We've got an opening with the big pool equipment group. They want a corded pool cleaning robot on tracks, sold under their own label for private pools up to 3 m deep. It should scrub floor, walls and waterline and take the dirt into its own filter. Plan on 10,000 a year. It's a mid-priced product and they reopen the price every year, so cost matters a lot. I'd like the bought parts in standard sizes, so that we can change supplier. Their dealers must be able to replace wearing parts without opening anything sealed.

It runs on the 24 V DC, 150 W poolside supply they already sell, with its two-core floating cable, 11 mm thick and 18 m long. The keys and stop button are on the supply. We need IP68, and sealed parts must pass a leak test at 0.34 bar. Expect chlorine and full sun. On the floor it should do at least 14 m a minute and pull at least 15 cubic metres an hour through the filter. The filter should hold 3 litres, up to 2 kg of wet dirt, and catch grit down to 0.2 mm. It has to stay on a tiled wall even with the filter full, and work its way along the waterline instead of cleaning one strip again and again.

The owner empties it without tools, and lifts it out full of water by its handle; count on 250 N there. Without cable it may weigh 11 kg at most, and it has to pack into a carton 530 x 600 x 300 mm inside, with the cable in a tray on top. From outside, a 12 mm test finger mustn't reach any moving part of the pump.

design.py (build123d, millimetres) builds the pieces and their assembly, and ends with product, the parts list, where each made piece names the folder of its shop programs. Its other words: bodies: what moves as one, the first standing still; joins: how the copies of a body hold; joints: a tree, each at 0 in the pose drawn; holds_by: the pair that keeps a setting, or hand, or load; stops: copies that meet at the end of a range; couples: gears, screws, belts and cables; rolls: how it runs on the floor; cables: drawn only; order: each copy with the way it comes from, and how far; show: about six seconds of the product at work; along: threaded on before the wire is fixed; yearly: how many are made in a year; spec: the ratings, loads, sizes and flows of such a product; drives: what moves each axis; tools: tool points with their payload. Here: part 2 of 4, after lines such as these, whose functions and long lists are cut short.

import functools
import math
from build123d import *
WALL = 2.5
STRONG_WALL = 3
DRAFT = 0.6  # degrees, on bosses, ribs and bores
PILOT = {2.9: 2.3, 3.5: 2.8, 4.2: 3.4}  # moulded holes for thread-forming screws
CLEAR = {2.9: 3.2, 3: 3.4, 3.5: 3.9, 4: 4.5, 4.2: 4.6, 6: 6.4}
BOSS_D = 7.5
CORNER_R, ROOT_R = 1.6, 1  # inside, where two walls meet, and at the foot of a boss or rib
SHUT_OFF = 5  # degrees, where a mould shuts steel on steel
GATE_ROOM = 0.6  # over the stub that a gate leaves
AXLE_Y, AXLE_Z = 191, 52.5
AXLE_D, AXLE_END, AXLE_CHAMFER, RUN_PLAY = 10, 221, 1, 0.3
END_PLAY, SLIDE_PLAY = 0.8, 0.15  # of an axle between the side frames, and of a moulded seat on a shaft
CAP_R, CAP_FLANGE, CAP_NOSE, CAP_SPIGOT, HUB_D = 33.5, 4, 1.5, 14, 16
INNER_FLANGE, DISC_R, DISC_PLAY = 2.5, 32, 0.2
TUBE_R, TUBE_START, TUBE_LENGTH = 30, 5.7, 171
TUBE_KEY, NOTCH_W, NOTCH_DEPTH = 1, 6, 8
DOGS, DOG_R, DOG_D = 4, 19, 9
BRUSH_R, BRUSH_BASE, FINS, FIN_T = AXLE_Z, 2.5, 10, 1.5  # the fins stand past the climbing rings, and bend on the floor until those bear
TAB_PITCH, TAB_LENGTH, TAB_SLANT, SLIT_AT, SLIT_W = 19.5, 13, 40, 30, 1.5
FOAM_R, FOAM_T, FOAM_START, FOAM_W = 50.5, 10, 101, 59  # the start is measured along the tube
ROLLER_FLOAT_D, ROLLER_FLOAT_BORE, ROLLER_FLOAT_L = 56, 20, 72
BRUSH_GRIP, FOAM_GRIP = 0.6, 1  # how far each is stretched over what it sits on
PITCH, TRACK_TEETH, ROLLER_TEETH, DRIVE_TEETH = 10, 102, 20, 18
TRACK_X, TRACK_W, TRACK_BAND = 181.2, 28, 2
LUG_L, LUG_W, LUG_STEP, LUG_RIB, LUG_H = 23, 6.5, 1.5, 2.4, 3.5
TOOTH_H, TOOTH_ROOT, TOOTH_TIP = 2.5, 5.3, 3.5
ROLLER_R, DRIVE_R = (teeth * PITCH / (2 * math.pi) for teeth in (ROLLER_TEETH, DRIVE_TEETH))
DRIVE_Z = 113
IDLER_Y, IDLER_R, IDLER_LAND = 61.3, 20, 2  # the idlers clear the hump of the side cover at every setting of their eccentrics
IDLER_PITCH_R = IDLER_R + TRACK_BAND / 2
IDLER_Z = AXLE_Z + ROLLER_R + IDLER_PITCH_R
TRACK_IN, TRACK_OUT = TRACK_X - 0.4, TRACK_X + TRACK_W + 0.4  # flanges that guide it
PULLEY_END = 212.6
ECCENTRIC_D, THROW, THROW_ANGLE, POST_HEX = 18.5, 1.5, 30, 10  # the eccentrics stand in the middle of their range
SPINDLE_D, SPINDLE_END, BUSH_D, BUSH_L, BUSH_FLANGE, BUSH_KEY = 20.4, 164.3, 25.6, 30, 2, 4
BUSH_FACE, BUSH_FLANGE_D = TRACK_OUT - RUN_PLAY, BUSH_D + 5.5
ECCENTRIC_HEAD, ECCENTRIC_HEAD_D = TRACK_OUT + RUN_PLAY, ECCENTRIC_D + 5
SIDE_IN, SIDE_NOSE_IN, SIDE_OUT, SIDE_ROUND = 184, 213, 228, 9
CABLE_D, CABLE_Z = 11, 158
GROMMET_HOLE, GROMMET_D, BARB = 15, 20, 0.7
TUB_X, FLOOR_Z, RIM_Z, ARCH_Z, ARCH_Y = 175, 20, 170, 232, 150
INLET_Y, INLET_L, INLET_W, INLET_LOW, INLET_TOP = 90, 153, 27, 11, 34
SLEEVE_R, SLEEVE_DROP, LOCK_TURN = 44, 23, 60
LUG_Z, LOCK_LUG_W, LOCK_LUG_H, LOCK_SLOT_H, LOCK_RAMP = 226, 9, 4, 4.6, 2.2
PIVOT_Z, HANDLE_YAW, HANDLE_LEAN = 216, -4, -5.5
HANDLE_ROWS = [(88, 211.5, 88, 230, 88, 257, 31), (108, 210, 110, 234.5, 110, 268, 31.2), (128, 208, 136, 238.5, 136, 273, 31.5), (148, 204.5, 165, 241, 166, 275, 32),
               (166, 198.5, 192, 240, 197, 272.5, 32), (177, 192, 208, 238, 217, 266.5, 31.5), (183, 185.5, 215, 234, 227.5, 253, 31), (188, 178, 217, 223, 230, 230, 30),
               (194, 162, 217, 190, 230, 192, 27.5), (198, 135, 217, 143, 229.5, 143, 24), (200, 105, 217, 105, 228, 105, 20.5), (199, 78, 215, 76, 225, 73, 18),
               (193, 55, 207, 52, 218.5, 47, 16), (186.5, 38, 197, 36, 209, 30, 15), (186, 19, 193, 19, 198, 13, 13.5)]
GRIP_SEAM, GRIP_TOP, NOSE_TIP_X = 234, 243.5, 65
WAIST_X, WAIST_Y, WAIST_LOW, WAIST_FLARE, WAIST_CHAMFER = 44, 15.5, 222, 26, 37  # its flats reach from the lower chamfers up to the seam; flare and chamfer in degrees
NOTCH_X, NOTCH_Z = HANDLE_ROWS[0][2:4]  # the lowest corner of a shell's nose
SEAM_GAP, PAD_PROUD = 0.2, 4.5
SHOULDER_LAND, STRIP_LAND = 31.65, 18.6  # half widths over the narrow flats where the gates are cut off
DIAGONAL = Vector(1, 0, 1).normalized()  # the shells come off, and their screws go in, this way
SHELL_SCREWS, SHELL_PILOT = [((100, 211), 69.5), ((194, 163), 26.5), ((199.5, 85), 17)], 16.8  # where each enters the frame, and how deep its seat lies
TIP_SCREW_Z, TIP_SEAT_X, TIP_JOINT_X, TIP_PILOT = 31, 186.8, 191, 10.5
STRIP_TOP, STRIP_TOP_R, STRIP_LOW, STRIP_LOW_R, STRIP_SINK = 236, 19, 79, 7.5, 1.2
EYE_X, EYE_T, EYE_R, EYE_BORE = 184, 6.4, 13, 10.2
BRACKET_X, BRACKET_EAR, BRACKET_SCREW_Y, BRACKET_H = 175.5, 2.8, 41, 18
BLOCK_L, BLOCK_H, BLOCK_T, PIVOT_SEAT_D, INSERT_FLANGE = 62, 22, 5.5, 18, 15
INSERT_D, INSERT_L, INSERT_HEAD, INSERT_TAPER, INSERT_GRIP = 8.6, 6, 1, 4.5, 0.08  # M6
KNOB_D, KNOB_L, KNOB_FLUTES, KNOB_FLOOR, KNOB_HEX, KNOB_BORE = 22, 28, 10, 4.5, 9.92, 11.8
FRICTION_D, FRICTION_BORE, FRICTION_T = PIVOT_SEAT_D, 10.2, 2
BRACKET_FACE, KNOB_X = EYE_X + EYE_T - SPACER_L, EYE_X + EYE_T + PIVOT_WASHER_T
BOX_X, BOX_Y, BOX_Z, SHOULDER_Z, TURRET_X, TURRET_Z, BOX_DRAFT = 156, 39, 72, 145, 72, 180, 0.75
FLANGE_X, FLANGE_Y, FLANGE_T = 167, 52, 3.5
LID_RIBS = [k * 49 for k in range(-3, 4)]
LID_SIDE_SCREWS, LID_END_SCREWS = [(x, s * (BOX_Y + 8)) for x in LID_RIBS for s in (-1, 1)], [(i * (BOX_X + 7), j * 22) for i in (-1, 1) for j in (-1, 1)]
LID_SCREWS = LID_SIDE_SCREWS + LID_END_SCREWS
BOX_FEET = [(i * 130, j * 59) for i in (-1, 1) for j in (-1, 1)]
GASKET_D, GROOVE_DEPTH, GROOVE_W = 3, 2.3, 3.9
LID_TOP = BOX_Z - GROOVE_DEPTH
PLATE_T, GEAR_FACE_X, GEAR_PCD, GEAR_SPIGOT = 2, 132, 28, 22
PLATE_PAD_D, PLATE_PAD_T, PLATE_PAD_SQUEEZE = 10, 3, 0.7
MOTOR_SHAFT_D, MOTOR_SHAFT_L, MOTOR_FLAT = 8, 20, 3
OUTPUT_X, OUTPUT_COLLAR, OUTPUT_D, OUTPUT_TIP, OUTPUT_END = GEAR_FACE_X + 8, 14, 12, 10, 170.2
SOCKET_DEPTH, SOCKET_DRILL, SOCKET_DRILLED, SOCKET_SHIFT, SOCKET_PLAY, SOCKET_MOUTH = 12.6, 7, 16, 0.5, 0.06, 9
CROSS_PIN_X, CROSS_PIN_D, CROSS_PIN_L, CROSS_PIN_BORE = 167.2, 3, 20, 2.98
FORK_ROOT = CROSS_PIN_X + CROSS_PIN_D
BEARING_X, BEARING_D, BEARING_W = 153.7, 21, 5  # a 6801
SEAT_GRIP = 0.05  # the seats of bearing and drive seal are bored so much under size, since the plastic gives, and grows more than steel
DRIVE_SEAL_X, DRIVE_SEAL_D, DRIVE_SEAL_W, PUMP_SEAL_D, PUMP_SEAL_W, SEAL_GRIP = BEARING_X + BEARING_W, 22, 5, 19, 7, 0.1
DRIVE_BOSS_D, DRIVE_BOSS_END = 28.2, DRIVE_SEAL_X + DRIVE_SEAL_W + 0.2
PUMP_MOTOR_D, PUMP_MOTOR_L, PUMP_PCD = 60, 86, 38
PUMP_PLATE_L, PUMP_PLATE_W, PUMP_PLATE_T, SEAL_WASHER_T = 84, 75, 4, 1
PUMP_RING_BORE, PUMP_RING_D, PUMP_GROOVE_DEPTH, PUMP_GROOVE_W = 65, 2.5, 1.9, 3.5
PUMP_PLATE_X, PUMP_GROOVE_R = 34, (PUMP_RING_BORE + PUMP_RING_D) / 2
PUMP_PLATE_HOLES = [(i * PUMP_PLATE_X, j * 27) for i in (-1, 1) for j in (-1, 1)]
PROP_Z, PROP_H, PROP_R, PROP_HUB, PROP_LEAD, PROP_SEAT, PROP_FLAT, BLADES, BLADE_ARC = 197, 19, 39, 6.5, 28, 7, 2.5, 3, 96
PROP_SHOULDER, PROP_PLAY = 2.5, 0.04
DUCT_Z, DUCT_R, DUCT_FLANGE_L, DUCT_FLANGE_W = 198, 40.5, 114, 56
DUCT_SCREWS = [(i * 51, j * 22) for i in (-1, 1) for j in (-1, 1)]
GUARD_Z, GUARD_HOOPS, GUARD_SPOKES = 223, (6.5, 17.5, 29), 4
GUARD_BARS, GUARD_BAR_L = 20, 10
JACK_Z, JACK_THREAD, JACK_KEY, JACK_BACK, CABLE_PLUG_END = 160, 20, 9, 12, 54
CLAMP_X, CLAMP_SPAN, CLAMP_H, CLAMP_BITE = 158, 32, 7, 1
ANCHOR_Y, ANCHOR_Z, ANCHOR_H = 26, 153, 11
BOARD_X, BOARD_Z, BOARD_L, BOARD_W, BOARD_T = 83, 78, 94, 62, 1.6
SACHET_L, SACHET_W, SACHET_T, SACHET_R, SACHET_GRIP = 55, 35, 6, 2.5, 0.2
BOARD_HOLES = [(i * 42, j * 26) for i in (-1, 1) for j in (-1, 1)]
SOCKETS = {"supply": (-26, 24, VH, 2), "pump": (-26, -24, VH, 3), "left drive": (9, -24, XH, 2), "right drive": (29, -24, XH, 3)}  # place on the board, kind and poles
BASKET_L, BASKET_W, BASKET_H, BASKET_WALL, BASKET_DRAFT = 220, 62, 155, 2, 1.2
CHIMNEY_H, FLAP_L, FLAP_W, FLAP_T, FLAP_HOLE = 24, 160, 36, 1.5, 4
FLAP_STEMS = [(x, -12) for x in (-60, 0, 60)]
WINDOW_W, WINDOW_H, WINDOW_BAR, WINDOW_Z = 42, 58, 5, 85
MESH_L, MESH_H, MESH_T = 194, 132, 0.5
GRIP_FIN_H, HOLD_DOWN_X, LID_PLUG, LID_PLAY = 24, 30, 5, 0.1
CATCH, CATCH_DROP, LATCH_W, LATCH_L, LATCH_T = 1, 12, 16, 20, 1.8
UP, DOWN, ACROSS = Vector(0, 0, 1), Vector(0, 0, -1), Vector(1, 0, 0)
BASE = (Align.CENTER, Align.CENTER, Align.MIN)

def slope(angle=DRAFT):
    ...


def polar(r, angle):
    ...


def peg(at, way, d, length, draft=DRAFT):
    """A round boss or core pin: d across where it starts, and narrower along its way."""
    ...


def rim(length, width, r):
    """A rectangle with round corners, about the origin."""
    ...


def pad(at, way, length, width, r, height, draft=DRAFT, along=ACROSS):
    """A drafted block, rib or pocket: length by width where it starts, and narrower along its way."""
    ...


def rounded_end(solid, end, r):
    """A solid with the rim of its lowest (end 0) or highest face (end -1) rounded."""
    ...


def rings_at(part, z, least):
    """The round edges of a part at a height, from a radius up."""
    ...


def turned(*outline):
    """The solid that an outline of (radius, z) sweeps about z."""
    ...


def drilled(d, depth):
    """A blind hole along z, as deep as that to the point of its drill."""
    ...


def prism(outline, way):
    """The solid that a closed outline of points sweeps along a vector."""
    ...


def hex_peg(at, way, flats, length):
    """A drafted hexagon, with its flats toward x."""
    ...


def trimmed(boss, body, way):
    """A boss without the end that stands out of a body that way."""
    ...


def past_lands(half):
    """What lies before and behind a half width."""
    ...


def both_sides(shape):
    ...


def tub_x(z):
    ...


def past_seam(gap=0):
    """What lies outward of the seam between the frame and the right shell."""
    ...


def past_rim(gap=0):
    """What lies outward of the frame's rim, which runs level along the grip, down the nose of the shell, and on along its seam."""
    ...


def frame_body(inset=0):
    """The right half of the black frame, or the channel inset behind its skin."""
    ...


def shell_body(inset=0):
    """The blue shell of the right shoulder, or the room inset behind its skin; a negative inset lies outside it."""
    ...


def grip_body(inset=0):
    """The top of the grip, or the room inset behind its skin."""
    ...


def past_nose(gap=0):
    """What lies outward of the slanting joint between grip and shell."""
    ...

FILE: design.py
@functools.cache
def make_grip_cap():
    """Closes the channel of the frame into a tube. The weld lies in the crease between flat and chamfer, where it doesn't show; two tongues locate it."""
    room = grip_body(WALL)
    eaves = [edge for edge in room.edges() if edge.center().Z > GRIP_SEAM + 3 and abs(edge.center().Y) > 5 and abs((edge @ 0 - edge @ 1).X) > 15]
    with BuildPart() as cap:
        add(grip_body())
        add(room.fillet(WALL, eaves), mode=Mode.SUBTRACT)
        add([*both_sides(past_nose()), pad((0, 0, GRIP_SEAM), DOWN, 300, 100, 0, 10, 0)], mode=Mode.SUBTRACT)
        for x in (-30, 30):
            add(pad((x, 0, GRIP_SEAM), UP, 1.3, 2 * WAIST_Y, 0, 15, -DRAFT) & grip_body(WALL / 2))
            add(pad((x, 0, GRIP_SEAM), DOWN, 1.3, 2 * (WAIST_Y - 1.1 * STRONG_WALL) - 0.4, 0, 2.5, 8))
    return cap.part


def shell_screw_seats():
    """Where the heads of a shell's three slanting screws bear."""
    return [Vector(x, 0, z) + DIAGONAL * deep for (x, z), deep in SHELL_SCREWS]


def tip_screw_hole():
    return peg((TIP_SEAT_X - 4, 0, TIP_SCREW_Z), ACROSS, CLEAR[2.9], TIP_JOINT_X - TIP_SEAT_X + 4, 0)


def beside_eye():
    """The room outward of the eye, which bevels the tip of the leg."""
    x, z = EYE_X + EYE_T, HANDLE_ROWS[-1][1] - 0.5
    return prism([(x, -60, -300), (x, -60, z), (x + 6, -60, z + 7), (600, -60, z + 7), (600, -60, -300)], (0, 120, 0))


def eye_bore():
    return peg((EYE_X - 1, 0, 0), ACROSS, EYE_BORE, EYE_T + 2, 0)


def shell_screw_holes():
    """The wells and holes for a shell's screws, from the inner side of the frame."""
    return [peg(seat, -DIAGONAL, 7.2, deep + 30, -DRAFT) + peg(seat, DIAGONAL, CLEAR[3.5], 4, 0) for seat, (_, deep) in zip(shell_screw_seats(), SHELL_SCREWS)]


def oval_place():
    """The face of the oval pad under the shoulder, round the mouth of the first screw."""
    x, z = SHELL_SCREWS[0][0]
    return Pos(x + 1, 0, z - PAD_PROUD) * Rot(0, 4, 0)


def oval_pockets():
    """They core the pad out from the channel, on both sides of the screw's tube"""
    floor = lambda x, length, more: oval_place() * Pos(x, 0, WALL) * rim(length + more, 6.5 + more, 0)
    return [Solid.make_loft([floor(x, length, 0), floor(x, length, 0.6).translate(DIAGONAL * 14)], ruled=True) for x, length in ((-13.5, 2.4), (10, 7))]


@functools.cache
def frame_leg():
    """The right half of the frame as moulded: grip, shoulder, leg and eye."""
    tubes = [peg(seat + DIAGONAL * WALL, -DIAGONAL, 11, deep + 12, -DRAFT) for seat, (_, deep) in zip(shell_screw_seats(), SHELL_SCREWS)]
    room = frame_body(STRONG_WALL)
    gutters = [edge for edge in room.edges() if edge.center().X < NOTCH_X and edge.center().Z < WAIST_LOW and abs(edge.center().Y) > 4 and abs((edge @ 0 - edge @ 1).X) > 8]
    with BuildPart() as leg:
        add(frame_body())
        add(oval_place() * pad((0, 0, 0), UP, 33, 12, 5.9, PAD_PROUD + 1, -15))
        add(oval_pockets(), mode=Mode.SUBTRACT)
        with BuildSketch(Plane.YZ.offset(EYE_X)):
            Circle(EYE_R)
            Rectangle(2 * EYE_R - 1, TIP_SCREW_Z - 8, align=(Align.CENTER, Align.MIN))
        extrude(amount=EYE_T)
        add(room.fillet(STRONG_WALL, gutters), mode=Mode.SUBTRACT)
        add([past_rim(), beside_eye(), *past_lands(SHOULDER_LAND), pad((0, 0, GRIP_SEAM), -ACROSS, 100, 100, 0, 20, 0, UP)], mode=Mode.SUBTRACT)
        # Screw tubes, and the seat of the screw at the tip
        add([trimmed(tube, frame_body(WALL / 2), -DIAGONAL) for tube in tubes])
        add(peg((TIP_JOINT_X, 0, TIP_SCREW_Z), -ACROSS, 6, 3.5, -47) & frame_body(WALL / 2))
        add([*shell_screw_holes(), peg((TIP_SEAT_X, 0, TIP_SCREW_Z), -ACROSS, 6, 3, -47)], mode=Mode.SUBTRACT)
    return leg.part


@functools.cache
def make_handle_frame():
    with BuildPart() as frame:
        add(frame_leg())
        add([tip_screw_hole(), eye_bore()], mode=Mode.SUBTRACT)
        mirror(about=Plane.YZ)
    return frame.part


def teardrop(grow):
    """The outline of a leg strip, seen from the side."""
    ends = [(STRIP_TOP, STRIP_TOP_R + grow), (STRIP_LOW, STRIP_LOW_R + grow)]
    turn = math.degrees(math.asin((STRIP_TOP_R - STRIP_LOW_R) / (STRIP_TOP - STRIP_LOW)))
    sides = [[(s * polar(r, -turn)[0], z + polar(r, -turn)[1]) for z, r in ends] for s in (1, -1)]
    with BuildLine() as drop:
        Line(*sides[0])
        ThreePointArc(sides[0][1], (0, STRIP_LOW - ends[1][1]), sides[1][1])
        Line(*sides[1])
        ThreePointArc(sides[1][0], (0, STRIP_TOP + ends[0][1]), sides[0][0])
    return Plane.YZ.offset(HANDLE_ROWS[8][4]) * drop.wire()


@functools.cache
def strip_zone(grow=0):
    """The teardrop on the outside of the leg, swept along the diagonal with its draft."""
    return Solid.make_loft([teardrop(grow + out * slope(3)).translate(DIAGONAL * out) for out in (8, -22)], ruled=True)


@functools.cache
def moulded_shell():
    seats = shell_screw_seats()
    with BuildPart() as shell:
        add(shell_body())
        add(shell_body(WALL + 0.3), mode=Mode.SUBTRACT)
        add(past_seam(SEAM_GAP) & past_nose(SEAM_GAP), mode=Mode.INTERSECT)
        add([strip_zone(0.15) - shell_body(STRIP_SINK), *past_lands(SHOULDER_LAND)], mode=Mode.SUBTRACT)
        # Screw bosses
        add([trimmed(peg(seat + DIAGONAL * WALL, DIAGONAL, BOSS_D - 0.5, 40, -DRAFT), shell_body(WALL - 0.5), DIAGONAL) for seat in seats])
        add(trimmed(peg((TIP_JOINT_X, 0, TIP_SCREW_Z), ACROSS, 5.8, 25, -DRAFT), shell_body(WALL - 0.5), ACROSS))
        add([peg(seat, DIAGONAL, PILOT[3.5], SHELL_PILOT, 0) + peg(seat, DIAGONAL, CLEAR[3.5], 2 * WALL + 1, 2) for seat in seats], mode=Mode.SUBTRACT)
    return shell.part


def make_shoulder_shell():
    with BuildPart() as shell:
        add(moulded_shell())
        add(Plane((TIP_JOINT_X, 0, TIP_SCREW_Z), z_dir=ACROSS) * drilled(PILOT[2.9], TIP_PILOT), mode=Mode.SUBTRACT)
    return shell.part


@functools.cache
def make_leg_strip():
    with BuildPart() as strip:
        add(strip_zone() & shell_body(-0.4))
        add([shell_body(STRIP_SINK - 0.05), *past_lands(STRIP_LAND)], mode=Mode.SUBTRACT)
    return strip.part


def float_body(side):
    """One half of the foam block that fills a shoulder."""
    with BuildSketch(Plane.XZ) as outline:
        Polygon((139, 223), (160, 203.5), (186, 188), (200, 188), (227.3, 214), (227.5, 246), (214, 265.5), (186, 272), align=None)
        fillet(outline.vertices(), 8)
    middle = Vector(196, 0, 240)
    wires = [outline.sketch.wire().translate(-middle).transform_geometry(Matrix([[k, 0, 0, 0], [0, 1, 0, 0], [0, 0, k, 0]])).translate(middle + Vector(0, side * y, 0)) for y, k in ((0, 1), (13, 0.88), (24, 0.55), (28.6, 0.25))]
    return Solid.make_loft(wires, ruled=True)


def make_handle_float():
    with BuildPart() as block:
        add([float_body(1), float_body(-1)])
    return block.part


def pivot_plane(x, hand=1):
    """Square to the handle's skewed axis, in the bracket's own coordinates; hand -1 gives the spare seat's."""
    way = Vector(math.sin(math.radians(hand * HANDLE_YAW)), 0, math.cos(math.radians(HANDLE_YAW)))
    return Plane(way * x, x_dir=Vector(0, 1, 0).cross(way), z_dir=way)


PIVOT_SEATS = [pivot_plane(BRACKET_FACE, hand) for hand in (1, -1)]


@functools.cache
def make_pivot_bracket():
    """Two seats stand askew, before and behind its middle, each with a threaded insert. The handle sits diagonally on one pair;
    moved to the other, it steers the robot the other way along the waterline, and untwists the cable."""
    with BuildPart() as bracket:
        add(pad((0, 0, BRACKET_X), UP, 2 * BRACKET_SCREW_Y + 16, BRACKET_H, BRACKET_H / 2 - 1, BRACKET_EAR, 4))
        add(pad((0, 0, BRACKET_X), UP, BLOCK_L, BLOCK_H, 4, BLOCK_T, 4))
        add([peg(seat.origin, -seat.z_dir, PIVOT_SEAT_D, 2.5, -8) for seat in PIVOT_SEATS])
        # The block is cored from behind, round the bosses of the inserts
        bosses = [peg((seat.origin.X, 0, BRACKET_X), UP, 13.5, BLOCK_T, -2) for seat in PIVOT_SEATS]
        add(pad((0, 0, BRACKET_X), UP, BLOCK_L - 2 * WALL, BLOCK_H - 2 * WALL + 0.5, 2, BLOCK_T - WALL, 4).cut(*bosses), mode=Mode.SUBTRACT)
        for floor in (seat.offset(-INSERT_HEAD) for seat in PIVOT_SEATS):
            add(peg(floor.origin, floor.z_dir, INSERT_FLANGE + 0.1, INSERT_HEAD + 1, -5), mode=Mode.SUBTRACT)
            add(peg(floor.origin, -floor.z_dir, INSERT_D - INSERT_GRIP, INSERT_L + 1, INSERT_TAPER), mode=Mode.SUBTRACT)
        add([peg((s * BRACKET_SCREW_Y, 0, BRACKET_X), UP, CLEAR[4], 6, 0) for s in (-1, 1)], mode=Mode.SUBTRACT)
    return bracket.part


def make_friction_washer():
    """The knob presses the eye against it, until the spacer bears and it is squeezed by a fifth; that holds the handle at any angle."""
    with BuildPart() as washer:
        with BuildSketch():
            Circle(FRICTION_D / 2)
            Circle(FRICTION_BORE / 2, mode=Mode.SUBTRACT)
        extrude(amount=FRICTION_T)
    return washer.part


@functools.cache
def make_knob():
    with BuildPart() as knob:
        add(peg((0, 0, 0), UP, KNOB_D, KNOB_L, 1))
        fillet(knob.edges().sort_by(Axis.Z)[-1], 3)
        flute = peg((KNOB_D / 2 + 1.2, 0, -1), UP, 4.6, KNOB_L + 2, -0.6)
        with PolarLocations(0, KNOB_FLUTES):
            add(flute, mode=Mode.SUBTRACT)
        with BuildSketch(Plane.XY.offset(KNOB_FLOOR)):  # the head of an M6 bolt is pressed in
            RegularPolygon(KNOB_HEX / 2, 6, major_radius=False)
        extrude(amount=5, taper=-0.5, mode=Mode.SUBTRACT)
        add(peg((0, 0, KNOB_FLOOR + 5), UP, KNOB_BORE, KNOB_L, -DRAFT), mode=Mode.SUBTRACT)
        Cylinder(CLEAR[6] / 2, KNOB_FLOOR, align=BASE, mode=Mode.SUBTRACT)
    return knob.part


# ---------------------------------------------------------------- rollers and tracks

def tube_keys(grow=0):
    """Two keys along a roller tube; grown, the grooves for them in the brush, which clear the tube's gate."""
    return both_sides(pad((0, TUBE_R - 1, TUBE_LENGTH / 2), (0, 1, 0), 4 + 2 * grow, TUBE_LENGTH + 4 * grow, 0, TUBE_KEY + 1 + GATE_ROOM * bool(grow), 3 * (not grow)))


def tube_bores():
    """The bore of a roller tube, in two halves that widen toward its ends, with a lead-in for the caps."""
    half, mouth, lead = TUBE_LENGTH / 2, TUBE_R - WALL + 0.4, 0.8
    waist = mouth - (half - lead) * slope(0.5)
    return [turned((0, half), (waist, half), (mouth, end - s * lead), (mouth + lead, end), (0, end)) for end, s in ((TUBE_LENGTH, 1), (0, -1))]


def tube_notches():
    return [pad((0, s * (TUBE_R - 5), z), (0, s, 0), NOTCH_W, 2 * NOTCH_DEPTH, 0, 8, -1) for s in (-1, 1) for z in (0, TUBE_LENGTH)]


@functools.cache
def make_roller_tube():
    with BuildPart() as tube:
        Cylinder(TUBE_R, TUBE_LENGTH, align=BASE)
        add(tube_keys())
        add(tube_bores() + tube_notches(), mode=Mode.SUBTRACT)
    return tube.part


def roller_cap(flange, nose):
    """Flange and wet bush of a roller, with four windows."""
    spigot, web = TUBE_R - WALL + 0.2, flange - STRONG_WALL
    with BuildPart() as cap:
        with BuildSketch(Plane.XZ):
            Polygon((HUB_D / 2 - 0.3, -CAP_SPIGOT), (HUB_D / 2, web), (spigot - 2.3, web), (spigot - 2, -CAP_SPIGOT), (spigot - 0.8, -CAP_SPIGOT), (spigot - 0.2, 1 - CAP_SPIGOT), (spigot, 0), (CAP_R, 0),
                    (CAP_R - flange * slope(), 0.75 * flange), (CAP_R - flange / 4, flange), (0, flange), (0, -CAP_SPIGOT), align=None)
        revolve(axis=Axis.Z)
        fillet(rings_at(cap, web, HUB_D / 2 - 1) + [edge for edge in rings_at(cap, 0, spigot - 0.1) if edge.radius < TUBE_R], ROOT_R)
        if nose:
            add(peg((0, 0, flange), UP, HUB_D, nose, 8))
        add([pad((0, s * (spigot + 0.3), 0.5), DOWN, NOTCH_W - 0.2, 3.4, 0, NOTCH_DEPTH) for s in (-1, 1)])  # keys
        add(bush_bore(-CAP_SPIGOT, flange + nose), mode=Mode.SUBTRACT)
        with PolarLocations(DOG_R, DOGS, 45):
            Cylinder(DOG_D / 2 + 0.1, 2 * CAP_FLANGE, mode=Mode.SUBTRACT)
    return cap.part


@functools.cache
def make_roller_cap():
    """At the outer end; its windows take the dogs of the pulley."""
    return roller_cap(CAP_FLANGE, CAP_NOSE)


@functools.cache
def make_inner_cap():
    """Runs against the centre disc; its windows flood the tube."""
    return roller_cap(INNER_FLANGE, 0)


@functools.cache
def make_centre_disc():
    """Fills the gap between the two halves of a roller, so that hair can't wind on the axle. Its hub is their thrust washer."""
    hub = TUBE_START - INNER_FLANGE - DISC_PLAY
    edge, web = hub - 0.1, 1.1
    with BuildPart() as disc:
        with BuildSketch(Plane.XZ):
            half = [(0, hub), (HUB_D / 2 - 0.1, hub), (HUB_D / 2, web), (DISC_R - 2.3, web), (DISC_R - 2.2, edge), (DISC_R - 0.05, edge)]
            Polygon(*half, (DISC_R, 0), *[(r, -z) for r, z in half[::-1]], align=None)
        revolve(axis=Axis.Z)
        add(bush_bore(-hub, hub), mode=Mode.SUBTRACT)
    return disc.part


def make_roller_float():
    """Closed-cell foam. The four bring the flooded robot's weight to 0.5 kg, which its suction holds on a wall."""
    with BuildPart() as sleeve:
        with BuildSketch():
            Circle(ROLLER_FLOAT_D / 2)
            Circle(ROLLER_FLOAT_BORE / 2, mode=Mode.SUBTRACT)
        extrude(amount=ROLLER_FLOAT_L)
    return sleeve.part


def bush_bore(low, high, d=AXLE_D + RUN_PLAY):
    """A running bore, d across at its middle and drafted toward the lead-in at each end."""
    r, mouth = d / 2, d / 2 + (high - low) / 2 * slope()
    return turned((0, low), (mouth + 0.5, low), (mouth, low + 0.5), (r, (low + high) / 2), (mouth, high - 0.5), (mouth + 0.5, high), (0, high))


def brush_sector():
    """One fin, and the row of slanting tabs beside it."""
    root, seat = TUBE_R + BRUSH_BASE - 0.5, FOAM_R - FOAM_T + FOAM_GRIP
    foam_end = FOAM_START + FOAM_W
    blade = lambda start, end, r: prism([(root, -FIN_T * 0.65, start), (r, -FIN_T * 0.35, start), (r, FIN_T * 0.35, start), (root, FIN_T * 0.65, start)], UP * (end - start))
    blades = [blade(start, end, BRUSH_R) for start, end in ((0, SLIT_AT - SLIT_W / 2), (SLIT_AT + SLIT_W / 2, FOAM_START), (foam_end, TUBE_LENGTH))]
    # Under the climbing ring, which would bend full fins over, they are moulded low and three times as close, as its seat
    blades += [blade(FOAM_START, foam_end, seat).rotate(Axis.Z, k * 120 / FINS) for k in range(3)]
    tabs = [(10 + k * TAB_PITCH, TAB_LENGTH) for k in range(5)] + [((foam_end + TUBE_LENGTH) / 2, TAB_LENGTH - 2)]
    for k, (z, length) in enumerate(tabs):
        along = (0, *polar(1, 90 + TAB_SLANT * (-1) ** k))
        blades.append(pad((root - 0.6, 0, z), ACROSS, length, FIN_T * 1.2, 0, BRUSH_R - root, 1, along).rotate(Axis.Z, 180 / FINS))
    return blades

@functools.cache
def make_brush():
    with BuildPart() as brush:
        Cylinder(TUBE_R + BRUSH_BASE, TUBE_LENGTH, align=BASE)
        add([blade.rotate(Axis.Z, 90 + k * 360 / FINS) for blade in brush_sector() for k in range(FINS)])
        Cylinder(TUBE_R - BRUSH_GRIP, TUBE_LENGTH, align=BASE, mode=Mode.SUBTRACT)
        add(tube_keys(0.1), mode=Mode.SUBTRACT)
    return brush.part


def make_climbing_ring():
    """Open-cell PVA, which soaks full and grips wet tiles."""
    with BuildPart() as ring:
        with BuildSketch():
            Circle(FOAM_R)
            Circle(FOAM_R - FOAM_T, mode=Mode.SUBTRACT)
        extrude(amount=FOAM_W)
    return ring.part


def toothed_rim(teeth, low, high):
    """A T10 pulley as a solid, drafted from its high end down, with a groove on +y."""
    def outline(z, less):
        r = teeth * PITCH / (2 * math.pi) - TRACK_BAND / 2 - less
        edges = []
        for k in range(teeth):
            at = 90 + k * 360 / teeth
            mouth, floor = (math.degrees((w / 2 + 0.45 + less) / far) for w, far in ((TOOTH_ROOT, r), (TOOTH_TIP, r - TOOTH_H)))
            groove = [polar(far, at + turn) for far, turn in ((r, -mouth), (r - TOOTH_H - 0.1, -floor), (r - TOOTH_H - 0.1, floor), (r, mouth))]
            edges += [Edge.make_line(a, b) for a, b in zip(groove, groove[1:])]
            edges.append(Edge.make_three_point_arc(groove[-1], polar(r, at + 180 / teeth), polar(r, at + 360 / teeth - mouth)))
        return Pos(0, 0, z) * Wire(edges)
    return Solid.make_loft([outline(high, 0), outline(low, abs(high - low) * slope(0.55))], ruled=True)


CAP_FACE = TUBE_START + TUBE_LENGTH + CAP_FLANGE


@functools.cache
def make_roller_pulley():
    web, bore = TRACK_OUT, ROLLER_R - TOOTH_H - 3.5
    with BuildPart() as pulley:
        add(toothed_rim(ROLLER_TEETH, CAP_FACE, web))
        add(turned((0, web), (CAP_R - 1, web), (CAP_R - 1.1, PULLEY_END - 1), (CAP_R - 2, PULLEY_END), (0, PULLEY_END)))
        add(peg((0, 0, web), DOWN, 2 * bore, 40, -DRAFT), mode=Mode.SUBTRACT)
        add(peg((0, 0, web), DOWN, HUB_D + 0.4, web - CAP_FACE - CAP_NOSE - 0.2, 1))
        add(bush_bore(CAP_FACE + CAP_NOSE + 0.2, PULLEY_END), mode=Mode.SUBTRACT)
        for x, y in (polar(DOG_R, 45 + k * 360 / DOGS) for k in range(DOGS)):  # hollow dogs
            add(peg((x, y, CAP_FACE - CAP_FLANGE), UP, DOG_D - 0.15, web - CAP_FACE + CAP_FLANGE, -0.8))
            add(peg((x, y, CAP_FACE - CAP_FLANGE), UP, DOG_D - 3.4, web - CAP_FACE + CAP_FLANGE, 0.8), mode=Mode.SUBTRACT)
    return pulley.part


def spindle_bore():
    """It ends at the root of the fork, where the bore from the other end meets it."""
    return peg((0, 0, PULLEY_END), DOWN, SPINDLE_D - 2 * WALL, PULLEY_END - FORK_ROOT, 1.6)


@functools.cache
def make_drive_pulley():
    """Its hollow spindle runs in the bush of the side frame, and ends in a fork that takes only torque from the output shaft."""
    web = TRACK_OUT
    with BuildPart() as pulley:
        add(toothed_rim(DRIVE_TEETH, TRACK_IN, web))
        add(turned((0, web), (DRIVE_R + 1, web), (DRIVE_R + 0.9, PULLEY_END - 1), (DRIVE_R, PULLEY_END), (0, PULLEY_END)))
        add(rounded_end(peg((0, 0, web), DOWN, 2 * (DRIVE_R - TOOTH_H - 3.5), 40, -DRAFT), -1, CORNER_R), mode=Mode.SUBTRACT)
        add(peg((0, 0, web), DOWN, SPINDLE_D, web - SPINDLE_END))
        fillet([edge for edge in pulley.edges().filter_by(GeomType.CIRCLE) if abs(edge.radius - SPINDLE_D / 2) < 0.01], WALL / 2)
        add([spindle_bore(), peg((0, 0, FORK_ROOT), DOWN, OUTPUT_D + 2 * RUN_PLAY, 8, -DRAFT)], mode=Mode.SUBTRACT)
        slot = (CROSS_PIN_D + RUN_PLAY) / 2
        half = [(slot - 0.05, FORK_ROOT), (slot + 0.05, SPINDLE_END + 0.8), (slot + 0.8, SPINDLE_END)]
        add(prism([(-SPINDLE_D, y, z) for y, z in half + [(-y, z) for y, z in half[::-1]]], ACROSS * 2 * SPINDLE_D), mode=Mode.SUBTRACT)
    return pulley.part


def make_pulley_bush():
    """Runs wet; it and its bore have the taper of the spindle."""
    under = BUSH_FACE - BUSH_FLANGE
    with BuildPart() as bush:
        add([peg((0, 0, under), UP, BUSH_FLANGE_D, BUSH_FLANGE, 2), peg((0, 0, under), DOWN, BUSH_D, BUSH_L)])
        add(pad((0, BUSH_D / 2, under), DOWN, BUSH_KEY, 3, 0, 8))
        add([peg((0, 0, TRACK_OUT), DOWN, SPINDLE_D + RUN_PLAY, 40), peg((0, 0, BUSH_FACE), DOWN, SPINDLE_D + 1.5, 1, 45)], mode=Mode.SUBTRACT)
    return bush.part


IDLER_WEB = TRACK_X + TRACK_W / 2


def idler_pockets():
    """They core the idler out from both ends."""
    hub, rim = ECCENTRIC_D + 5, 2 * (IDLER_R - LUG_H - 2.7)
    return [peg((0, 0, IDLER_WEB + way.Z * WALL / 2), way, rim, 15, -1) - peg((0, 0, IDLER_WEB + way.Z * WALL / 2), way, hub, 15, 1) for way in (UP, DOWN)]


@functools.cache
def make_idler():
    """Its rims run on the plain edges of the track and guide it; the lugs pass between them, just clear of its waist."""
    waist, half = IDLER_R - LUG_H - 0.2, TRACK_W / 2 - IDLER_LAND
    with BuildPart() as idler:
        with BuildSketch(Plane.XZ):
            Polygon((0, TRACK_IN), (IDLER_R, TRACK_IN), (IDLER_R, IDLER_WEB - half), (waist, IDLER_WEB - half + 0.2), (waist, IDLER_WEB + half - 0.2),
                    (IDLER_R, IDLER_WEB + half), (IDLER_R, TRACK_OUT), (0, TRACK_OUT), align=None)
        revolve(axis=Axis.Z)
        add(idler_pockets(), mode=Mode.SUBTRACT)
        add([peg((0, 0, TRACK_OUT), DOWN, ECCENTRIC_D + RUN_PLAY, 30), peg((0, 0, TRACK_OUT), DOWN, ECCENTRIC_D + 1.5, 1, 45)], mode=Mode.SUBTRACT)
    return idler.part


def eccentric_bore():
    return hex_peg((0, -THROW, TRACK_IN - RUN_PLAY), UP, POST_HEX + SLIDE_PLAY, SIDE_NOSE_IN - TRACK_IN + RUN_PLAY)


def make_eccentric():
    """The idler runs wet on it. Set on its post a flat further on, it tensions the track by 1.3; the two of a side give 5 in all."""
    head = ECCENTRIC_HEAD
    with BuildPart() as eccentric:
        add(peg((0, 0, head), DOWN, ECCENTRIC_D, head - TRACK_IN + RUN_PLAY))
        chamfer(eccentric.edges().sort_by(Axis.Z)[0], 2.5, 0.8)
        add(peg((0, 0, head), UP, ECCENTRIC_HEAD_D, PULLEY_END - head, 2))
        add(pad((0, ECCENTRIC_D / 2 + 3, head), UP, 5, 8, 2, PULLEY_END - head, 2))  # a tab shows where it stands
        add(eccentric_bore(), mode=Mode.SUBTRACT)
    return eccentric.part


def make_axle():
    with BuildPart() as axle:
        Cylinder(AXLE_D / 2, 2 * AXLE_END)
        chamfer(axle.edges().filter_by(GeomType.CIRCLE), AXLE_CHAMFER)
    return axle.part


@functools.cache
def track_runs():
    """The pitch line from the top of the drive pulley to the middle of the lower run: each run's length and curvature."""
    reach = math.hypot(IDLER_Y, DRIVE_Z - IDLER_Z)
    wrap = math.asin((DRIVE_R + IDLER_PITCH_R) / reach) + math.atan2(DRIVE_Z - IDLER_Z, IDLER_Y)
    return [(DRIVE_R * wrap, -1 / DRIVE_R), (math.sqrt(reach**2 - (DRIVE_R + IDLER_PITCH_R) ** 2), 0), (IDLER_PITCH_R * wrap, 1 / IDLER_PITCH_R),
            (AXLE_Y - IDLER_Y, 0), (math.pi * ROLLER_R, -1 / ROLLER_R), (AXLE_Y, 0)]


def on_track(s, out):
    """The point s along the pitch line from its top, and so far outside it."""
    x, y, heading, left = 0, DRIVE_Z + DRIVE_R, 0, abs(s)
    for length, bend in track_runs():
        step = max(min(left, length), 0)
        chord = 2 * math.sin(bend * step / 2) / bend if bend else step
        x, y = x + chord * math.cos(heading + bend * step / 2), y + chord * math.sin(heading + bend * step / 2)
        heading, left = heading + bend * step, left - length
    return Vector(math.copysign(1, s) * (x - out * math.sin(heading)), y + out * math.cos(heading))


def track_face(out):
    """What the pitch line encloses, moved out by so much."""
    edges, s = [], 0
    for length, bend in track_runs():
        for side in (1, -1):
            a, m, b = (on_track(side * (s + length * k / 2), out) for k in range(3))
            edges.append(Edge.make_three_point_arc(a, m, b) if bend else Edge.make_line(a, b))
        s += length
    return Face(Wire(edges))


def track_pitch():
    return 2 * sum(length for length, _ in track_runs()) / TRACK_TEETH


def track_ridge(s, side, steps, length):
    """A tooth (side -1) or a lug (side 1) across the track. steps: its width at each height above the band."""
    at, out = on_track(s, 0), (on_track(s, 1) - on_track(s, 0)) * side
    along, outline = Vector(-out.Y, out.X), [(w / 2, h) for w, h in steps] + [(-w / 2, h) for w, h in steps[::-1]]
    return prism([at + along * a + out * (TRACK_BAND / 2 + h) + UP * (TRACK_X + (TRACK_W - length) / 2) for a, h in outline], UP * length)


@functools.cache
def make_track():
    """One moulding of polyether TPU, 60 Shore D, which the eccentrics tension. Its 56 mm2 stretch 0.4% at work and 1% at the current limit, which the play of six teeth takes up."""
    places = [k * track_pitch() for k in range(1 - TRACK_TEETH // 2, TRACK_TEETH // 2 + 1)]
    lug = [(LUG_W, -0.5), (LUG_W - 0.5, LUG_STEP), (LUG_RIB + 0.4, LUG_STEP), (LUG_RIB, LUG_H)]
    with BuildPart() as track:
        with BuildSketch(Plane.XY.offset(TRACK_X)):
            add(track_face(TRACK_BAND / 2))
            add(track_face(-TRACK_BAND / 2), mode=Mode.SUBTRACT)
        extrude(amount=TRACK_W, dir=UP)
        add([track_ridge(s, -1, [(TOOTH_ROOT, -0.5), (TOOTH_ROOT, 0), (TOOTH_TIP, TOOTH_H)], TRACK_W) for s in places])
        add([track_ridge(s, 1, lug, LUG_L) for s in places[::2]])
    return track.part


# ---------------------------------------------------------------- motor unit

def box_body(inset=0):
    """The motor box without its flange, or the room inset behind its skin. The turret houses the pump motor and the cable's socket."""
    turret = TURRET_X + (JACK_Z - BOX_Z) * slope(BOX_DRAFT)
    blocks = [pad((0, 0, BOX_Z), UP, 2 * (x - inset), 2 * (BOX_Y - inset), 9 - inset, top - inset - BOX_Z, BOX_DRAFT) for x, top in ((BOX_X, SHOULDER_Z), (turret, TURRET_Z))]
    return rounded_end(blocks[0], -1, CORNER_R) + rounded_end(blocks[1], -1, CORNER_R)


def drive_seal_seat(stock=0):
    """One bore for the bearing and the seal of an output shaft, with a lead-in to each. It is moulded with stock on both seats, which are then bored."""
    bearing, seal, end = (BEARING_D - SEAT_GRIP) / 2, (DRIVE_SEAL_D - SEAT_GRIP) / 2, DRIVE_BOSS_END
    return Plane((0, 0, DRIVE_Z), z_dir=ACROSS) * turned((0, BEARING_X - 4), (bearing - 1.5, BEARING_X - 4), (bearing - 1.5, BEARING_X), (bearing - stock, BEARING_X),
                                                         (bearing - stock, DRIVE_SEAL_X - 0.5 - 2 * stock), (bearing + 0.25, DRIVE_SEAL_X), (seal - stock, DRIVE_SEAL_X),
                                                         (seal - stock, end - 0.8 - 2 * stock), (seal + 0.4, end), (0, end))


def jack_hole():
    """For an M20 x 1.5 panel socket, whose flat it holds."""
    return Plane((TURRET_X - 6, 0, JACK_Z), x_dir=DOWN, z_dir=ACROSS) * flatted(JACK_THREAD + 0.4, JACK_KEY + SLIDE_PLAY, 0, 10)


@functools.cache
def make_motor_box():
    flange, roof = BOX_Z + FLANGE_T, TURRET_Z - STRONG_WALL
    with BuildPart() as box:
        add(box_body())
        add(pad((0, 0, BOX_Z), UP, 2 * FLANGE_X, 2 * FLANGE_Y, 8, FLANGE_T, 2))
        fillet(box.faces().filter_by(Plane.XY).sort_by(Axis.Z)[1].inner_wires()[0].edges(), CORNER_R)
        add([pad((x, y - math.copysign(4, y), BOX_Z), UP, 15, 23, 7, FLANGE_T, 2) for x, y in BOX_FEET])
        add([peg((x, y, flange), UP, BOSS_D, 11) for x, y in LID_SCREWS])
        add([pad((x, y - math.copysign(6.5, y), flange), UP, 2, 9, 0, 8) for x, y in LID_SIDE_SCREWS] + [pad((x - math.copysign(6.5, x), y, flange), UP, 9, 2, 0, 8) for x, y in LID_END_SCREWS])
        add(both_sides(peg((DRIVE_BOSS_END, 0, DRIVE_Z), -ACROSS, DRIVE_BOSS_D, 10, -1)))
        fillet([edge for edge in box.edges(Select.NEW) if edge.length > DRIVE_BOSS_D], CORNER_R)
        add([peg((x, y, DUCT_Z), DOWN, BOSS_D, DUCT_Z - TURRET_Z, -1) for x, y in DUCT_SCREWS])
        add(box_body(STRONG_WALL), mode=Mode.SUBTRACT)
        # Bosses for the pump plate, on ribs that keep the roof flat under its O-ring
        add([peg((x, y, roof), DOWN, BOSS_D, 11, 1) for x, y in PUMP_PLATE_HOLES])
        add([pad((s * PUMP_PLATE_X, 0, roof), DOWN, 2.4, 2 * (BOX_Y - STRONG_WALL), 0, 11) for s in (-1, 1)])
        # Grooves for the plates of the gear motors
        ribs = [(GEAR_FACE_X + PLATE_T / 2 + i * (PLATE_T + SLIDE_PLAY + 2.6) / 2, j * (BOX_Y - 6)) for i in (-1, 1) for j in (-1, 1)]
        add([rib for x, y in ribs for rib in both_sides(pad((x, y, SHOULDER_Z - STRONG_WALL), DOWN, 2.6, 9, 0, 56))])
        add([*both_sides(drive_seal_seat()), peg((0, 0, roof), UP, PUMP_MOTOR_D + 0.5, STRONG_WALL, -2), jack_hole()], mode=Mode.SUBTRACT)
        add([peg((x, y, BOX_Z), UP, PILOT[3.5], 12, 0) for x, y in LID_SCREWS], mode=Mode.SUBTRACT)
        add([peg((x, y, BOX_Z), UP, CLEAR[4.2], FLANGE_T, 0) for x, y in BOX_FEET], mode=Mode.SUBTRACT)
        add([peg((x, y, TURRET_Z), DOWN, PILOT[3.5], 11, 0) for x, y in PUMP_PLATE_HOLES], mode=Mode.SUBTRACT)
        add([peg((x, y, DUCT_Z), DOWN, PILOT[3.5], DUCT_Z - TURRET_Z - 1, 0) for x, y in DUCT_SCREWS], mode=Mode.SUBTRACT)
    return box.part


def gasket_line(out=0):
    """Length, width and corner radius of the gasket's centre line, moved out by so much."""
    return 2 * (BOX_X + 1 + out), 2 * (BOX_Y + 1 + out), 10.5 + out


@functools.cache
def make_box_lid():
    under, floor = LID_TOP - STRONG_WALL, (0, 0, LID_TOP)
    with BuildPart() as lid:
        add(pad(floor, DOWN, 2 * FLANGE_X, 2 * FLANGE_Y, 8, STRONG_WALL, 1))
        add(pad(floor, UP, *gasket_line(GROOVE_W / 2 + 2), GROOVE_DEPTH, 2))
        add(pad(floor, UP, *gasket_line(GROOVE_W / 2), GROOVE_DEPTH, -2) - pad(floor, UP, *gasket_line(-GROOVE_W / 2), GROOVE_DEPTH, 2), mode=Mode.SUBTRACT)
        add(pad(floor, UP, *gasket_line(-GROOVE_W / 2 - 2), GROOVE_DEPTH, -2), mode=Mode.SUBTRACT)
        add([peg((x, y, LID_TOP), UP, BOSS_D, GROOVE_DEPTH, 2) for x, y in LID_SCREWS])
        add([peg((BOARD_X + x, y, BOARD_Z), DOWN, 6, BOARD_Z - LID_TOP, -1) for x, y in BOARD_HOLES])
        # Seats for the pads under the gear plates, and grooves for the plates beside them
        seat = lambda d, draft: peg((GEAR_FACE_X + PLATE_T / 2, 0, LID_TOP), UP, d, 1.5, draft)
        add(both_sides(seat(PLATE_PAD_D + 3, 2) - seat(PLATE_PAD_D - 0.1, 0)))
        ribs = [(GEAR_FACE_X + PLATE_T / 2 + i * (PLATE_T + SLIDE_PLAY + 2) / 2, j * 16) for i in (-1, 1) for j in (-1, 1)]
        add([rib for x, y in ribs for rib in both_sides(pad((x, y, LID_TOP), UP, 2, 16, 0, 6.5, 2))])
        # Pocket for the desiccant
        pocket = lambda out, draft: pad((-BOARD_X, 0, LID_TOP), UP, SACHET_L + 2 * out, SACHET_W + 2 * out, SACHET_R + out, SACHET_T, draft)
        add(pocket(2, DRAFT) - pocket(-SACHET_GRIP / 2, -DRAFT))
        # Ribs against the pressure of 3 m of water
        add([pad((x, 0, under), DOWN, 2, 2 * BOX_Y, 0, 7, 1) for x in (1 - BOX_X, *LID_RIBS[1:-1], BOX_X - 1)])
        add([pad((0, y, under), DOWN, 2 * BOX_X, 2, 0, 7, 1) for y in (-BOX_Y + 0.5, BOX_Y - 0.5)])
        # Gaps let the air out from between them
        add([gap for x in LID_RIBS[:-1] for gap in both_sides(pad((x + 10, BOX_Y, under), DOWN, 3, 6, 0, 7, -1))], mode=Mode.SUBTRACT)
        add([peg((x, y, under), UP, CLEAR[3.5], 6, 0) for x, y in LID_SCREWS], mode=Mode.SUBTRACT)
        add([peg((BOARD_X + x, y, BOARD_Z), DOWN, PILOT[2.9], 8.8, 0) for x, y in BOARD_HOLES], mode=Mode.SUBTRACT)
    return lid.part


GEAR_HOLES = [polar(GEAR_PCD / 2, 45 + 90 * k) for k in range(4)]
PUMP_HOLES = [polar(PUMP_PCD / 2, 45 + 90 * k) for k in range(4)]
GEAR_PLATE_TOP, GEAR_PLATE_LOW = SHOULDER_Z - STRONG_WALL - DRIVE_Z, LID_TOP + PLATE_PAD_T - PLATE_PAD_SQUEEZE - DRIVE_Z
PLATE_CORNER, SPIGOT_PLAY = 3, 0.1


def gear_plate_outline():
    """Tapered to the draft of the box. A rubber pad holds it up against the roof, so that it can't keep the lid from shutting."""
    half = lambda y: BOX_Y - STRONG_WALL - (DRIVE_Z + y - BOX_Z) * slope(BOX_DRAFT) - SLIDE_PLAY
    return [(s * half(y), y) for s, y in ((-1, GEAR_PLATE_LOW), (1, GEAR_PLATE_LOW), (1, GEAR_PLATE_TOP), (-1, GEAR_PLATE_TOP))]


def make_gear_plate():
    with BuildPart() as plate:
        with BuildSketch() as blank:
            Polygon(*gear_plate_outline(), align=None)
            fillet(blank.vertices(), PLATE_CORNER)
            Circle((GEAR_SPIGOT + SPIGOT_PLAY) / 2, mode=Mode.SUBTRACT)
            with Locations(*GEAR_HOLES):
                Circle(CLEAR[3] / 2, mode=Mode.SUBTRACT)
        extrude(amount=PLATE_T)
    return plate.part


PUMP_BOSS_TOP = PUMP_PLATE_T + PUMP_SEAL_W + 0.5


def pump_plate_casting(stock=0):
    """The pump plate before its face, groove and bore are machined, with so much stock on its face."""
    with BuildPart() as plate:
        add(pad((0, 0, -stock), UP, PUMP_PLATE_L, PUMP_PLATE_W, 8, PUMP_PLATE_T + stock, 0))
        add(peg((0, 0, PUMP_PLATE_T), UP, PUMP_SEAL_D + 7, PUMP_BOSS_TOP - PUMP_PLATE_T, 0))
        fillet([edge for edge in plate.edges().filter_by(GeomType.CIRCLE).group_by(Axis.Z)[1] if edge.radius > 10], 1.2)
        add([peg((x, y, PUMP_PLATE_T), DOWN, CLEAR[d], PUMP_PLATE_T + stock, 0) for d, spots in ((4, PUMP_HOLES), (3.5, PUMP_PLATE_HOLES)) for x, y in spots], mode=Mode.SUBTRACT)
        add(peg((0, 0, PUMP_BOSS_TOP), DOWN, PUMP_SEAL_D + 1, 1.6, 35), mode=Mode.SUBTRACT)
    return plate.part


def make_pump_plate():
    """Stainless, like its screws: it lies in the pump's stream and takes the motor's 20 W of heat to the water. One bore holds the motor's spigot and the seal, and so centres the shaft."""
    with BuildPart() as plate:
        add(pump_plate_casting())
        with BuildSketch():
            Circle(PUMP_GROOVE_R + PUMP_GROOVE_W / 2)
            Circle(PUMP_GROOVE_R - PUMP_GROOVE_W / 2, mode=Mode.SUBTRACT)
        extrude(amount=PUMP_GROOVE_DEPTH, mode=Mode.SUBTRACT)
        Cylinder(PUMP_SEAL_D / 2, PUMP_BOSS_TOP, align=BASE, mode=Mode.SUBTRACT)
    return plate.part


def flatted(d, flat, low, high):
    """A shaft, or the bore for it, with a flat that far from its axis on +x."""
    return peg((0, 0, low), UP, d, high - low, 0) - Solid.make_box(d, 2 * d, high - low, Plane((flat, -d, low)))


def two_flats(d, flat, low, high, draft=0):
    """The same with a flat on both sides; a moulded bore widens downward."""
    return peg((0, 0, high), DOWN, d, high - low, -draft) & pad((0, 0, high), DOWN, 2 * flat, 2 * d, 0, high - low, -draft)


def output_outline():
    """Collar, land for the bearing and the seal, the seal's lead-in, and the tip."""
    collar, r, tip = OUTPUT_COLLAR / 2, OUTPUT_D / 2, OUTPUT_TIP / 2
    return [(0, OUTPUT_X), (collar - 0.5, OUTPUT_X), (collar, OUTPUT_X + 0.5), (collar, BEARING_X), (r, BEARING_X), (r, DRIVE_BOSS_END - 0.3), (tip, DRIVE_BOSS_END + 1.5),
            (tip, OUTPUT_END - 0.5), (tip - 0.5, OUTPUT_END), (0, OUTPUT_END)]


@functools.cache
def make_output_shaft():
    """Sits on the flatted shaft of the gear motor, clear of its end; the bearing is pressed up to its collar and locates it, so that the motor unit is sealed before it goes into the tub."""
    with BuildPart() as shaft:
        with BuildSketch(Plane.XZ):
            Polygon(*output_outline(), align=None)
        revolve(axis=Axis.Z)
        add(flatted(MOTOR_SHAFT_D + SOCKET_PLAY, MOTOR_FLAT + SOCKET_PLAY / 2, OUTPUT_X, OUTPUT_X + SOCKET_DEPTH), mode=Mode.SUBTRACT)
        add(Pos(-SOCKET_SHIFT, 0, OUTPUT_X) * drilled(SOCKET_DRILL, SOCKET_DRILLED), mode=Mode.SUBTRACT)
        add(peg((0, 0, OUTPUT_X), UP, SOCKET_MOUTH, 3, 45), mode=Mode.SUBTRACT)
        add(peg((-OUTPUT_D / 2, 0, CROSS_PIN_X), ACROSS, CROSS_PIN_BORE, OUTPUT_D, 0), mode=Mode.SUBTRACT)
    return shaft.part


def helicoid(low, high, inner, outer, arc, lean=0):
    """The solid between two heights on the screw surface of one blade. With lean, its ends and its rim spread toward its underside."""
    sections, spread = [], (high - low) * slope(lean)
    for k in range(9):
        turn = arc * (k / 8 - 0.5)
        z, aside = PROP_H / 2 - PROP_LEAD * turn / 360, Vector(polar(spread * (k / 4 - 1), turn + 90))
        under = [Vector(*polar(r, turn), z + low) + aside for r in (inner, outer + spread)]
        sections.append(Wire.make_polygon([*under, *((*polar(r, turn), z + high) for r in (outer, inner))]))
    return Solid.make_loft(sections)


@functools.cache
def make_propeller():
    """About 17 m3/h at 2800 rpm. Two long flats drive it; its screw clamps the roof of the hub on the end of the shaft."""
    with BuildSketch() as petal:
        Polygon((0, 0), polar(2 * PROP_R, -BLADE_ARC / 2), polar(2 * PROP_R, BLADE_ARC / 2), align=None)
        Circle(PROP_R, mode=Mode.INTERSECT)
        fillet([v for v in petal.vertices() if abs(v.Y) > PROP_R / 2], 8)
    blade = helicoid(-1.1, 1.1, PROP_HUB - 2, PROP_R + 1, BLADE_ARC + 6) & Solid.extrude(petal.sketch.face(), UP * PROP_H)
    root = helicoid(-15, 0, PROP_HUB - 2, PROP_R, BLADE_ARC, SHUT_OFF) & peg((0, 0, 0), UP, 2 * PROP_HUB + 0.2, PROP_H, -1)  # under a blade the hub is drafted the other way
    with BuildPart() as propeller:
        add(peg((0, 0, 0), UP, 2 * PROP_HUB, PROP_H, 1))
        chamfer(propeller.edges().sort_by(Axis.Z)[-1], 1)
        add([solid.rotate(Axis.Z, k * 360 / BLADES) for solid in (blade, root) for k in range(BLADES)])
        add(peg((0, 0, PROP_SHOULDER), DOWN, MOTOR_SHAFT_D + SLIDE_PLAY, PROP_SHOULDER, -0.8), mode=Mode.SUBTRACT)
        add(two_flats(PROP_SEAT + PROP_PLAY, PROP_FLAT + PROP_PLAY / 2, PROP_SHOULDER, PROP_H - WALL, DRAFT), mode=Mode.SUBTRACT)
        Cylinder(CLEAR[3] / 2, PROP_H, align=BASE, mode=Mode.SUBTRACT)
    return propeller.part


@functools.cache
def make_duct():
    top, outer = LUG_Z + LOCK_LUG_H, SLEEVE_R - 0.2
    with BuildPart() as duct:
        add(peg((0, 0, DUCT_Z), UP, 2 * outer + 0.8, top - DUCT_Z, 1))
        add(pad((0, 0, DUCT_Z), UP, DUCT_FLANGE_L, DUCT_FLANGE_W, 6, STRONG_WALL, 2))
        fillet([edge for edge in duct.edges().filter_by(GeomType.CIRCLE) if edge.radius > DUCT_R and abs(edge.center().Z - DUCT_Z - STRONG_WALL) < 0.01], CORNER_R)
        add(both_sides(pad((0, outer - 2, LUG_Z + LOCK_LUG_H / 2), (0, 1, 0), LOCK_LUG_W, LOCK_LUG_H, 0, 5.2, 0)))  # bayonet lugs
        with BuildSketch(Plane.XZ):  # throat, with a bell mouth
            with BuildLine():
                Polyline((DUCT_R, DUCT_Z + 2), (DUCT_R - 0.25, GUARD_Z), (DUCT_R, top), (0, top), (0, DUCT_Z), (DUCT_R + 2, DUCT_Z))
                RadiusArc((DUCT_R + 2, DUCT_Z), (DUCT_R, DUCT_Z + 2), 2)
            make_face()
        revolve(axis=Axis.Z, mode=Mode.SUBTRACT)
        # Hoops keep fingers from the propeller while the twist ring is off
        add([turned((r - 0.8, GUARD_Z), (r + 0.8, GUARD_Z), (r + 0.6, top), (r - 0.6, top)) for r in GUARD_HOOPS])
        spoke = pad(((GUARD_HOOPS[0] + DUCT_R + 1) / 2, 0, GUARD_Z), UP, DUCT_R + 1 - GUARD_HOOPS[0], 2, 0, top - GUARD_Z, 1.5)
        with PolarLocations(0, GUARD_SPOKES, 45):
            add(spoke)
        # Bars in the gap under the duct do the same while the cover is off; they end just above the screws of the pump plate
        bar = pad((DUCT_R + 2.05, 0, DUCT_Z + 1.5), DOWN, 3, 2.4, 0, GUARD_BAR_L + 1.5)
        with PolarLocations(0, GUARD_BARS):
            add(bar)
        add([peg((x, y, DUCT_Z), UP, CLEAR[3.5], STRONG_WALL, 0) for x, y in DUCT_SCREWS], mode=Mode.SUBTRACT)
    return duct.part


ANCHOR_X, CLAMP_AXIS = tub_x(CABLE_Z) - STRONG_WALL, Plane((0, 0, CABLE_Z + CLAMP_BITE / 2), z_dir=ACROSS)


def clamp_groove():
    """Three teeth for the cable, and room for the barb of the grommet."""
    r, barb = CABLE_D / 2, GROMMET_HOLE / 2 + BARB + 0.5
    teeth = [point for x in (CLAMP_X - 3, CLAMP_X, CLAMP_X + 3) for point in ((r, x - 0.5), (r - 0.6, x - 0.2), (r - 0.6, x + 0.2), (r, x + 1))]
    return CLAMP_AXIS * turned((0, CLAMP_X - 7), (r, CLAMP_X - 7), *teeth, (r, ANCHOR_X - 5.3), (barb, ANCHOR_X - 5), (barb, ANCHOR_X + 1), (0, ANCHOR_X + 1))


def anchor_holes():
    return [peg((TUB_X, s * ANCHOR_Y, ANCHOR_Z), -ACROSS, PILOT[3.5], 15.5, 0) for s in (-1, 1)]


@functools.cache
def make_clamp_bracket():
    """The toothed lower half of the cable's clamp. A pull on the cable presses it against the wall of the tub, and doesn't reach the motor box."""
    wall, start, r, width = ANCHOR_X, CLAMP_X - 6, CABLE_D / 2, 2 * ANCHOR_Y + 8
    with BuildPart() as bracket:
        add(pad(((start + wall) / 2, 0, CABLE_Z), DOWN, wall - start, width, 0, WALL))
        add(pad((wall - WALL / 2, 0, CABLE_Z), DOWN, WALL, width, 0, ANCHOR_H))
        add([pad((wall - 7.5, s * ANCHOR_Y, CABLE_Z), DOWN, 15, 8, 0, CABLE_Z - ANCHOR_Z + 4) for s in (-1, 1)])
        add([peg((CLAMP_X, s * CLAMP_SPAN / 2, CABLE_Z), DOWN, BOSS_D, ANCHOR_H) for s in (-1, 1)])
        add((CLAMP_AXIS * turned((0, start), (r + WALL, start + 0.2), (r + WALL, CLAMP_X + 5.8), (0, CLAMP_X + 6))) & pad((CLAMP_X, 0, CABLE_Z), DOWN, 20, 20, 0, ANCHOR_H, 0))
        add(clamp_groove(), mode=Mode.SUBTRACT)
        add([peg((CLAMP_X, s * CLAMP_SPAN / 2, CABLE_Z), DOWN, PILOT[3.5] - 0.1, ANCHOR_H, -DRAFT) for s in (-1, 1)] + anchor_holes(), mode=Mode.SUBTRACT)
    return bracket.part


def socket_posts(kind, poles):
    return [(k - (poles - 1) / 2) * kind[0] for k in range(poles)]


def make_board():
    with BuildPart() as board:
        with BuildSketch():
            Rectangle(BOARD_L, BOARD_W)
            with Locations(*BOARD_HOLES):
                Circle(CLEAR[2.9] / 2, mode=Mode.SUBTRACT)
            for x, y, kind, poles in SOCKETS.values():
                with Locations(*[(x + post, y) for post in socket_posts(kind, poles)]):
                    Circle(kind[2] / 2, mode=Mode.SUBTRACT)
        extrude(amount=BOARD_T)
    return board.part


# ---------------------------------------------------------------- filters

def basket_body(inset=0):
    return pad((0, 0, inset), UP, BASKET_L - 2 * inset, BASKET_W - 2 * inset, 8 - inset, BASKET_H, -BASKET_DRAFT) & Solid.make_box(300, 100, BASKET_H, Plane((-150, -50, 0)))


def chimney(grow=0):
    """The room that slips over an inlet collar of the tub, or the wall round it."""
    return pad((0, 0, 0), UP, INLET_L + 2 * (WALL + grow) + 0.5, INLET_W + 2 * (WALL + grow) + 0.5, 6.7 + grow, CHIMNEY_H - BASKET_WALL + grow, 1)


def basket_windows():
    """The windows of one long wall."""
    spots = [((i - 1.5) * (WINDOW_W + WINDOW_BAR), WINDOW_Z + (j - 0.5) * (WINDOW_H + WINDOW_BAR)) for i in range(4) for j in range(2)]
    return [pad((x, BASKET_W / 2 - 4, z), (0, 1, 0), WINDOW_W, WINDOW_H, 2, 12, -2) for x, z in spots]


BASKET_TOP_L, BASKET_TOP_W = (size + 2 * BASKET_H * slope(BASKET_DRAFT) for size in (BASKET_L, BASKET_W))


def mesh_places():
    """A mesh lies flush in the inner face of each long wall."""
    wall = Pos(0, BASKET_W / 2 - BASKET_WALL, BASKET_WALL) * Rot(90 - BASKET_DRAFT, 0, 0) * Pos(0, WINDOW_Z - BASKET_WALL, -MESH_T)
    return [wall, Rot(0, 0, 180) * wall]

@functools.cache
def make_basket():
    """Moulded over its two meshes."""
    with BuildPart() as basket:
        add(basket_body())
        add(both_sides(pad((BASKET_TOP_L / 2, 0, BASKET_H), DOWN, 2 * CATCH, LATCH_W + 6, 0, CATCH_DROP)))  # catches for the lid
        add(basket_body(BASKET_WALL), mode=Mode.SUBTRACT)
        add(chimney(BASKET_WALL))
        add(chimney(), mode=Mode.SUBTRACT)
        add(pad((0, 3, CHIMNEY_H), DOWN, INLET_L - 7, 18, 3, BASKET_WALL, 2), mode=Mode.SUBTRACT)
        add([peg((x, y, CHIMNEY_H), DOWN, FLAP_HOLE, BASKET_WALL, 0) for x, y in FLAP_STEMS], mode=Mode.SUBTRACT)
        add([copy for window in basket_windows() for copy in both_sides(window)], mode=Mode.SUBTRACT)
        add([place * make_filter_mesh() for place in mesh_places()], mode=Mode.SUBTRACT)
    return basket.part


def latch_window():
    """The room over the barb of a latch, which the mould reaches from above. Its sides lean with those of the latch."""
    x, low = BASKET_TOP_L / 2 + CATCH, -CATCH_DROP - LID_PLAY
    def section(z, outer):
        lean = (z - low) * slope(SHUT_OFF)
        return Wire.make_polygon([(x + a, s * (LATCH_W / 2 + z * slope(SHUT_OFF)), z) for a, s in ((-1.2 - lean, -1), (outer, -1), (outer, 1), (-1.2 - lean, 1))])
    return Solid.make_loft([section(low, 0.15), section(0, 0.3), section(BASKET_WALL, 0.33)], ruled=True)
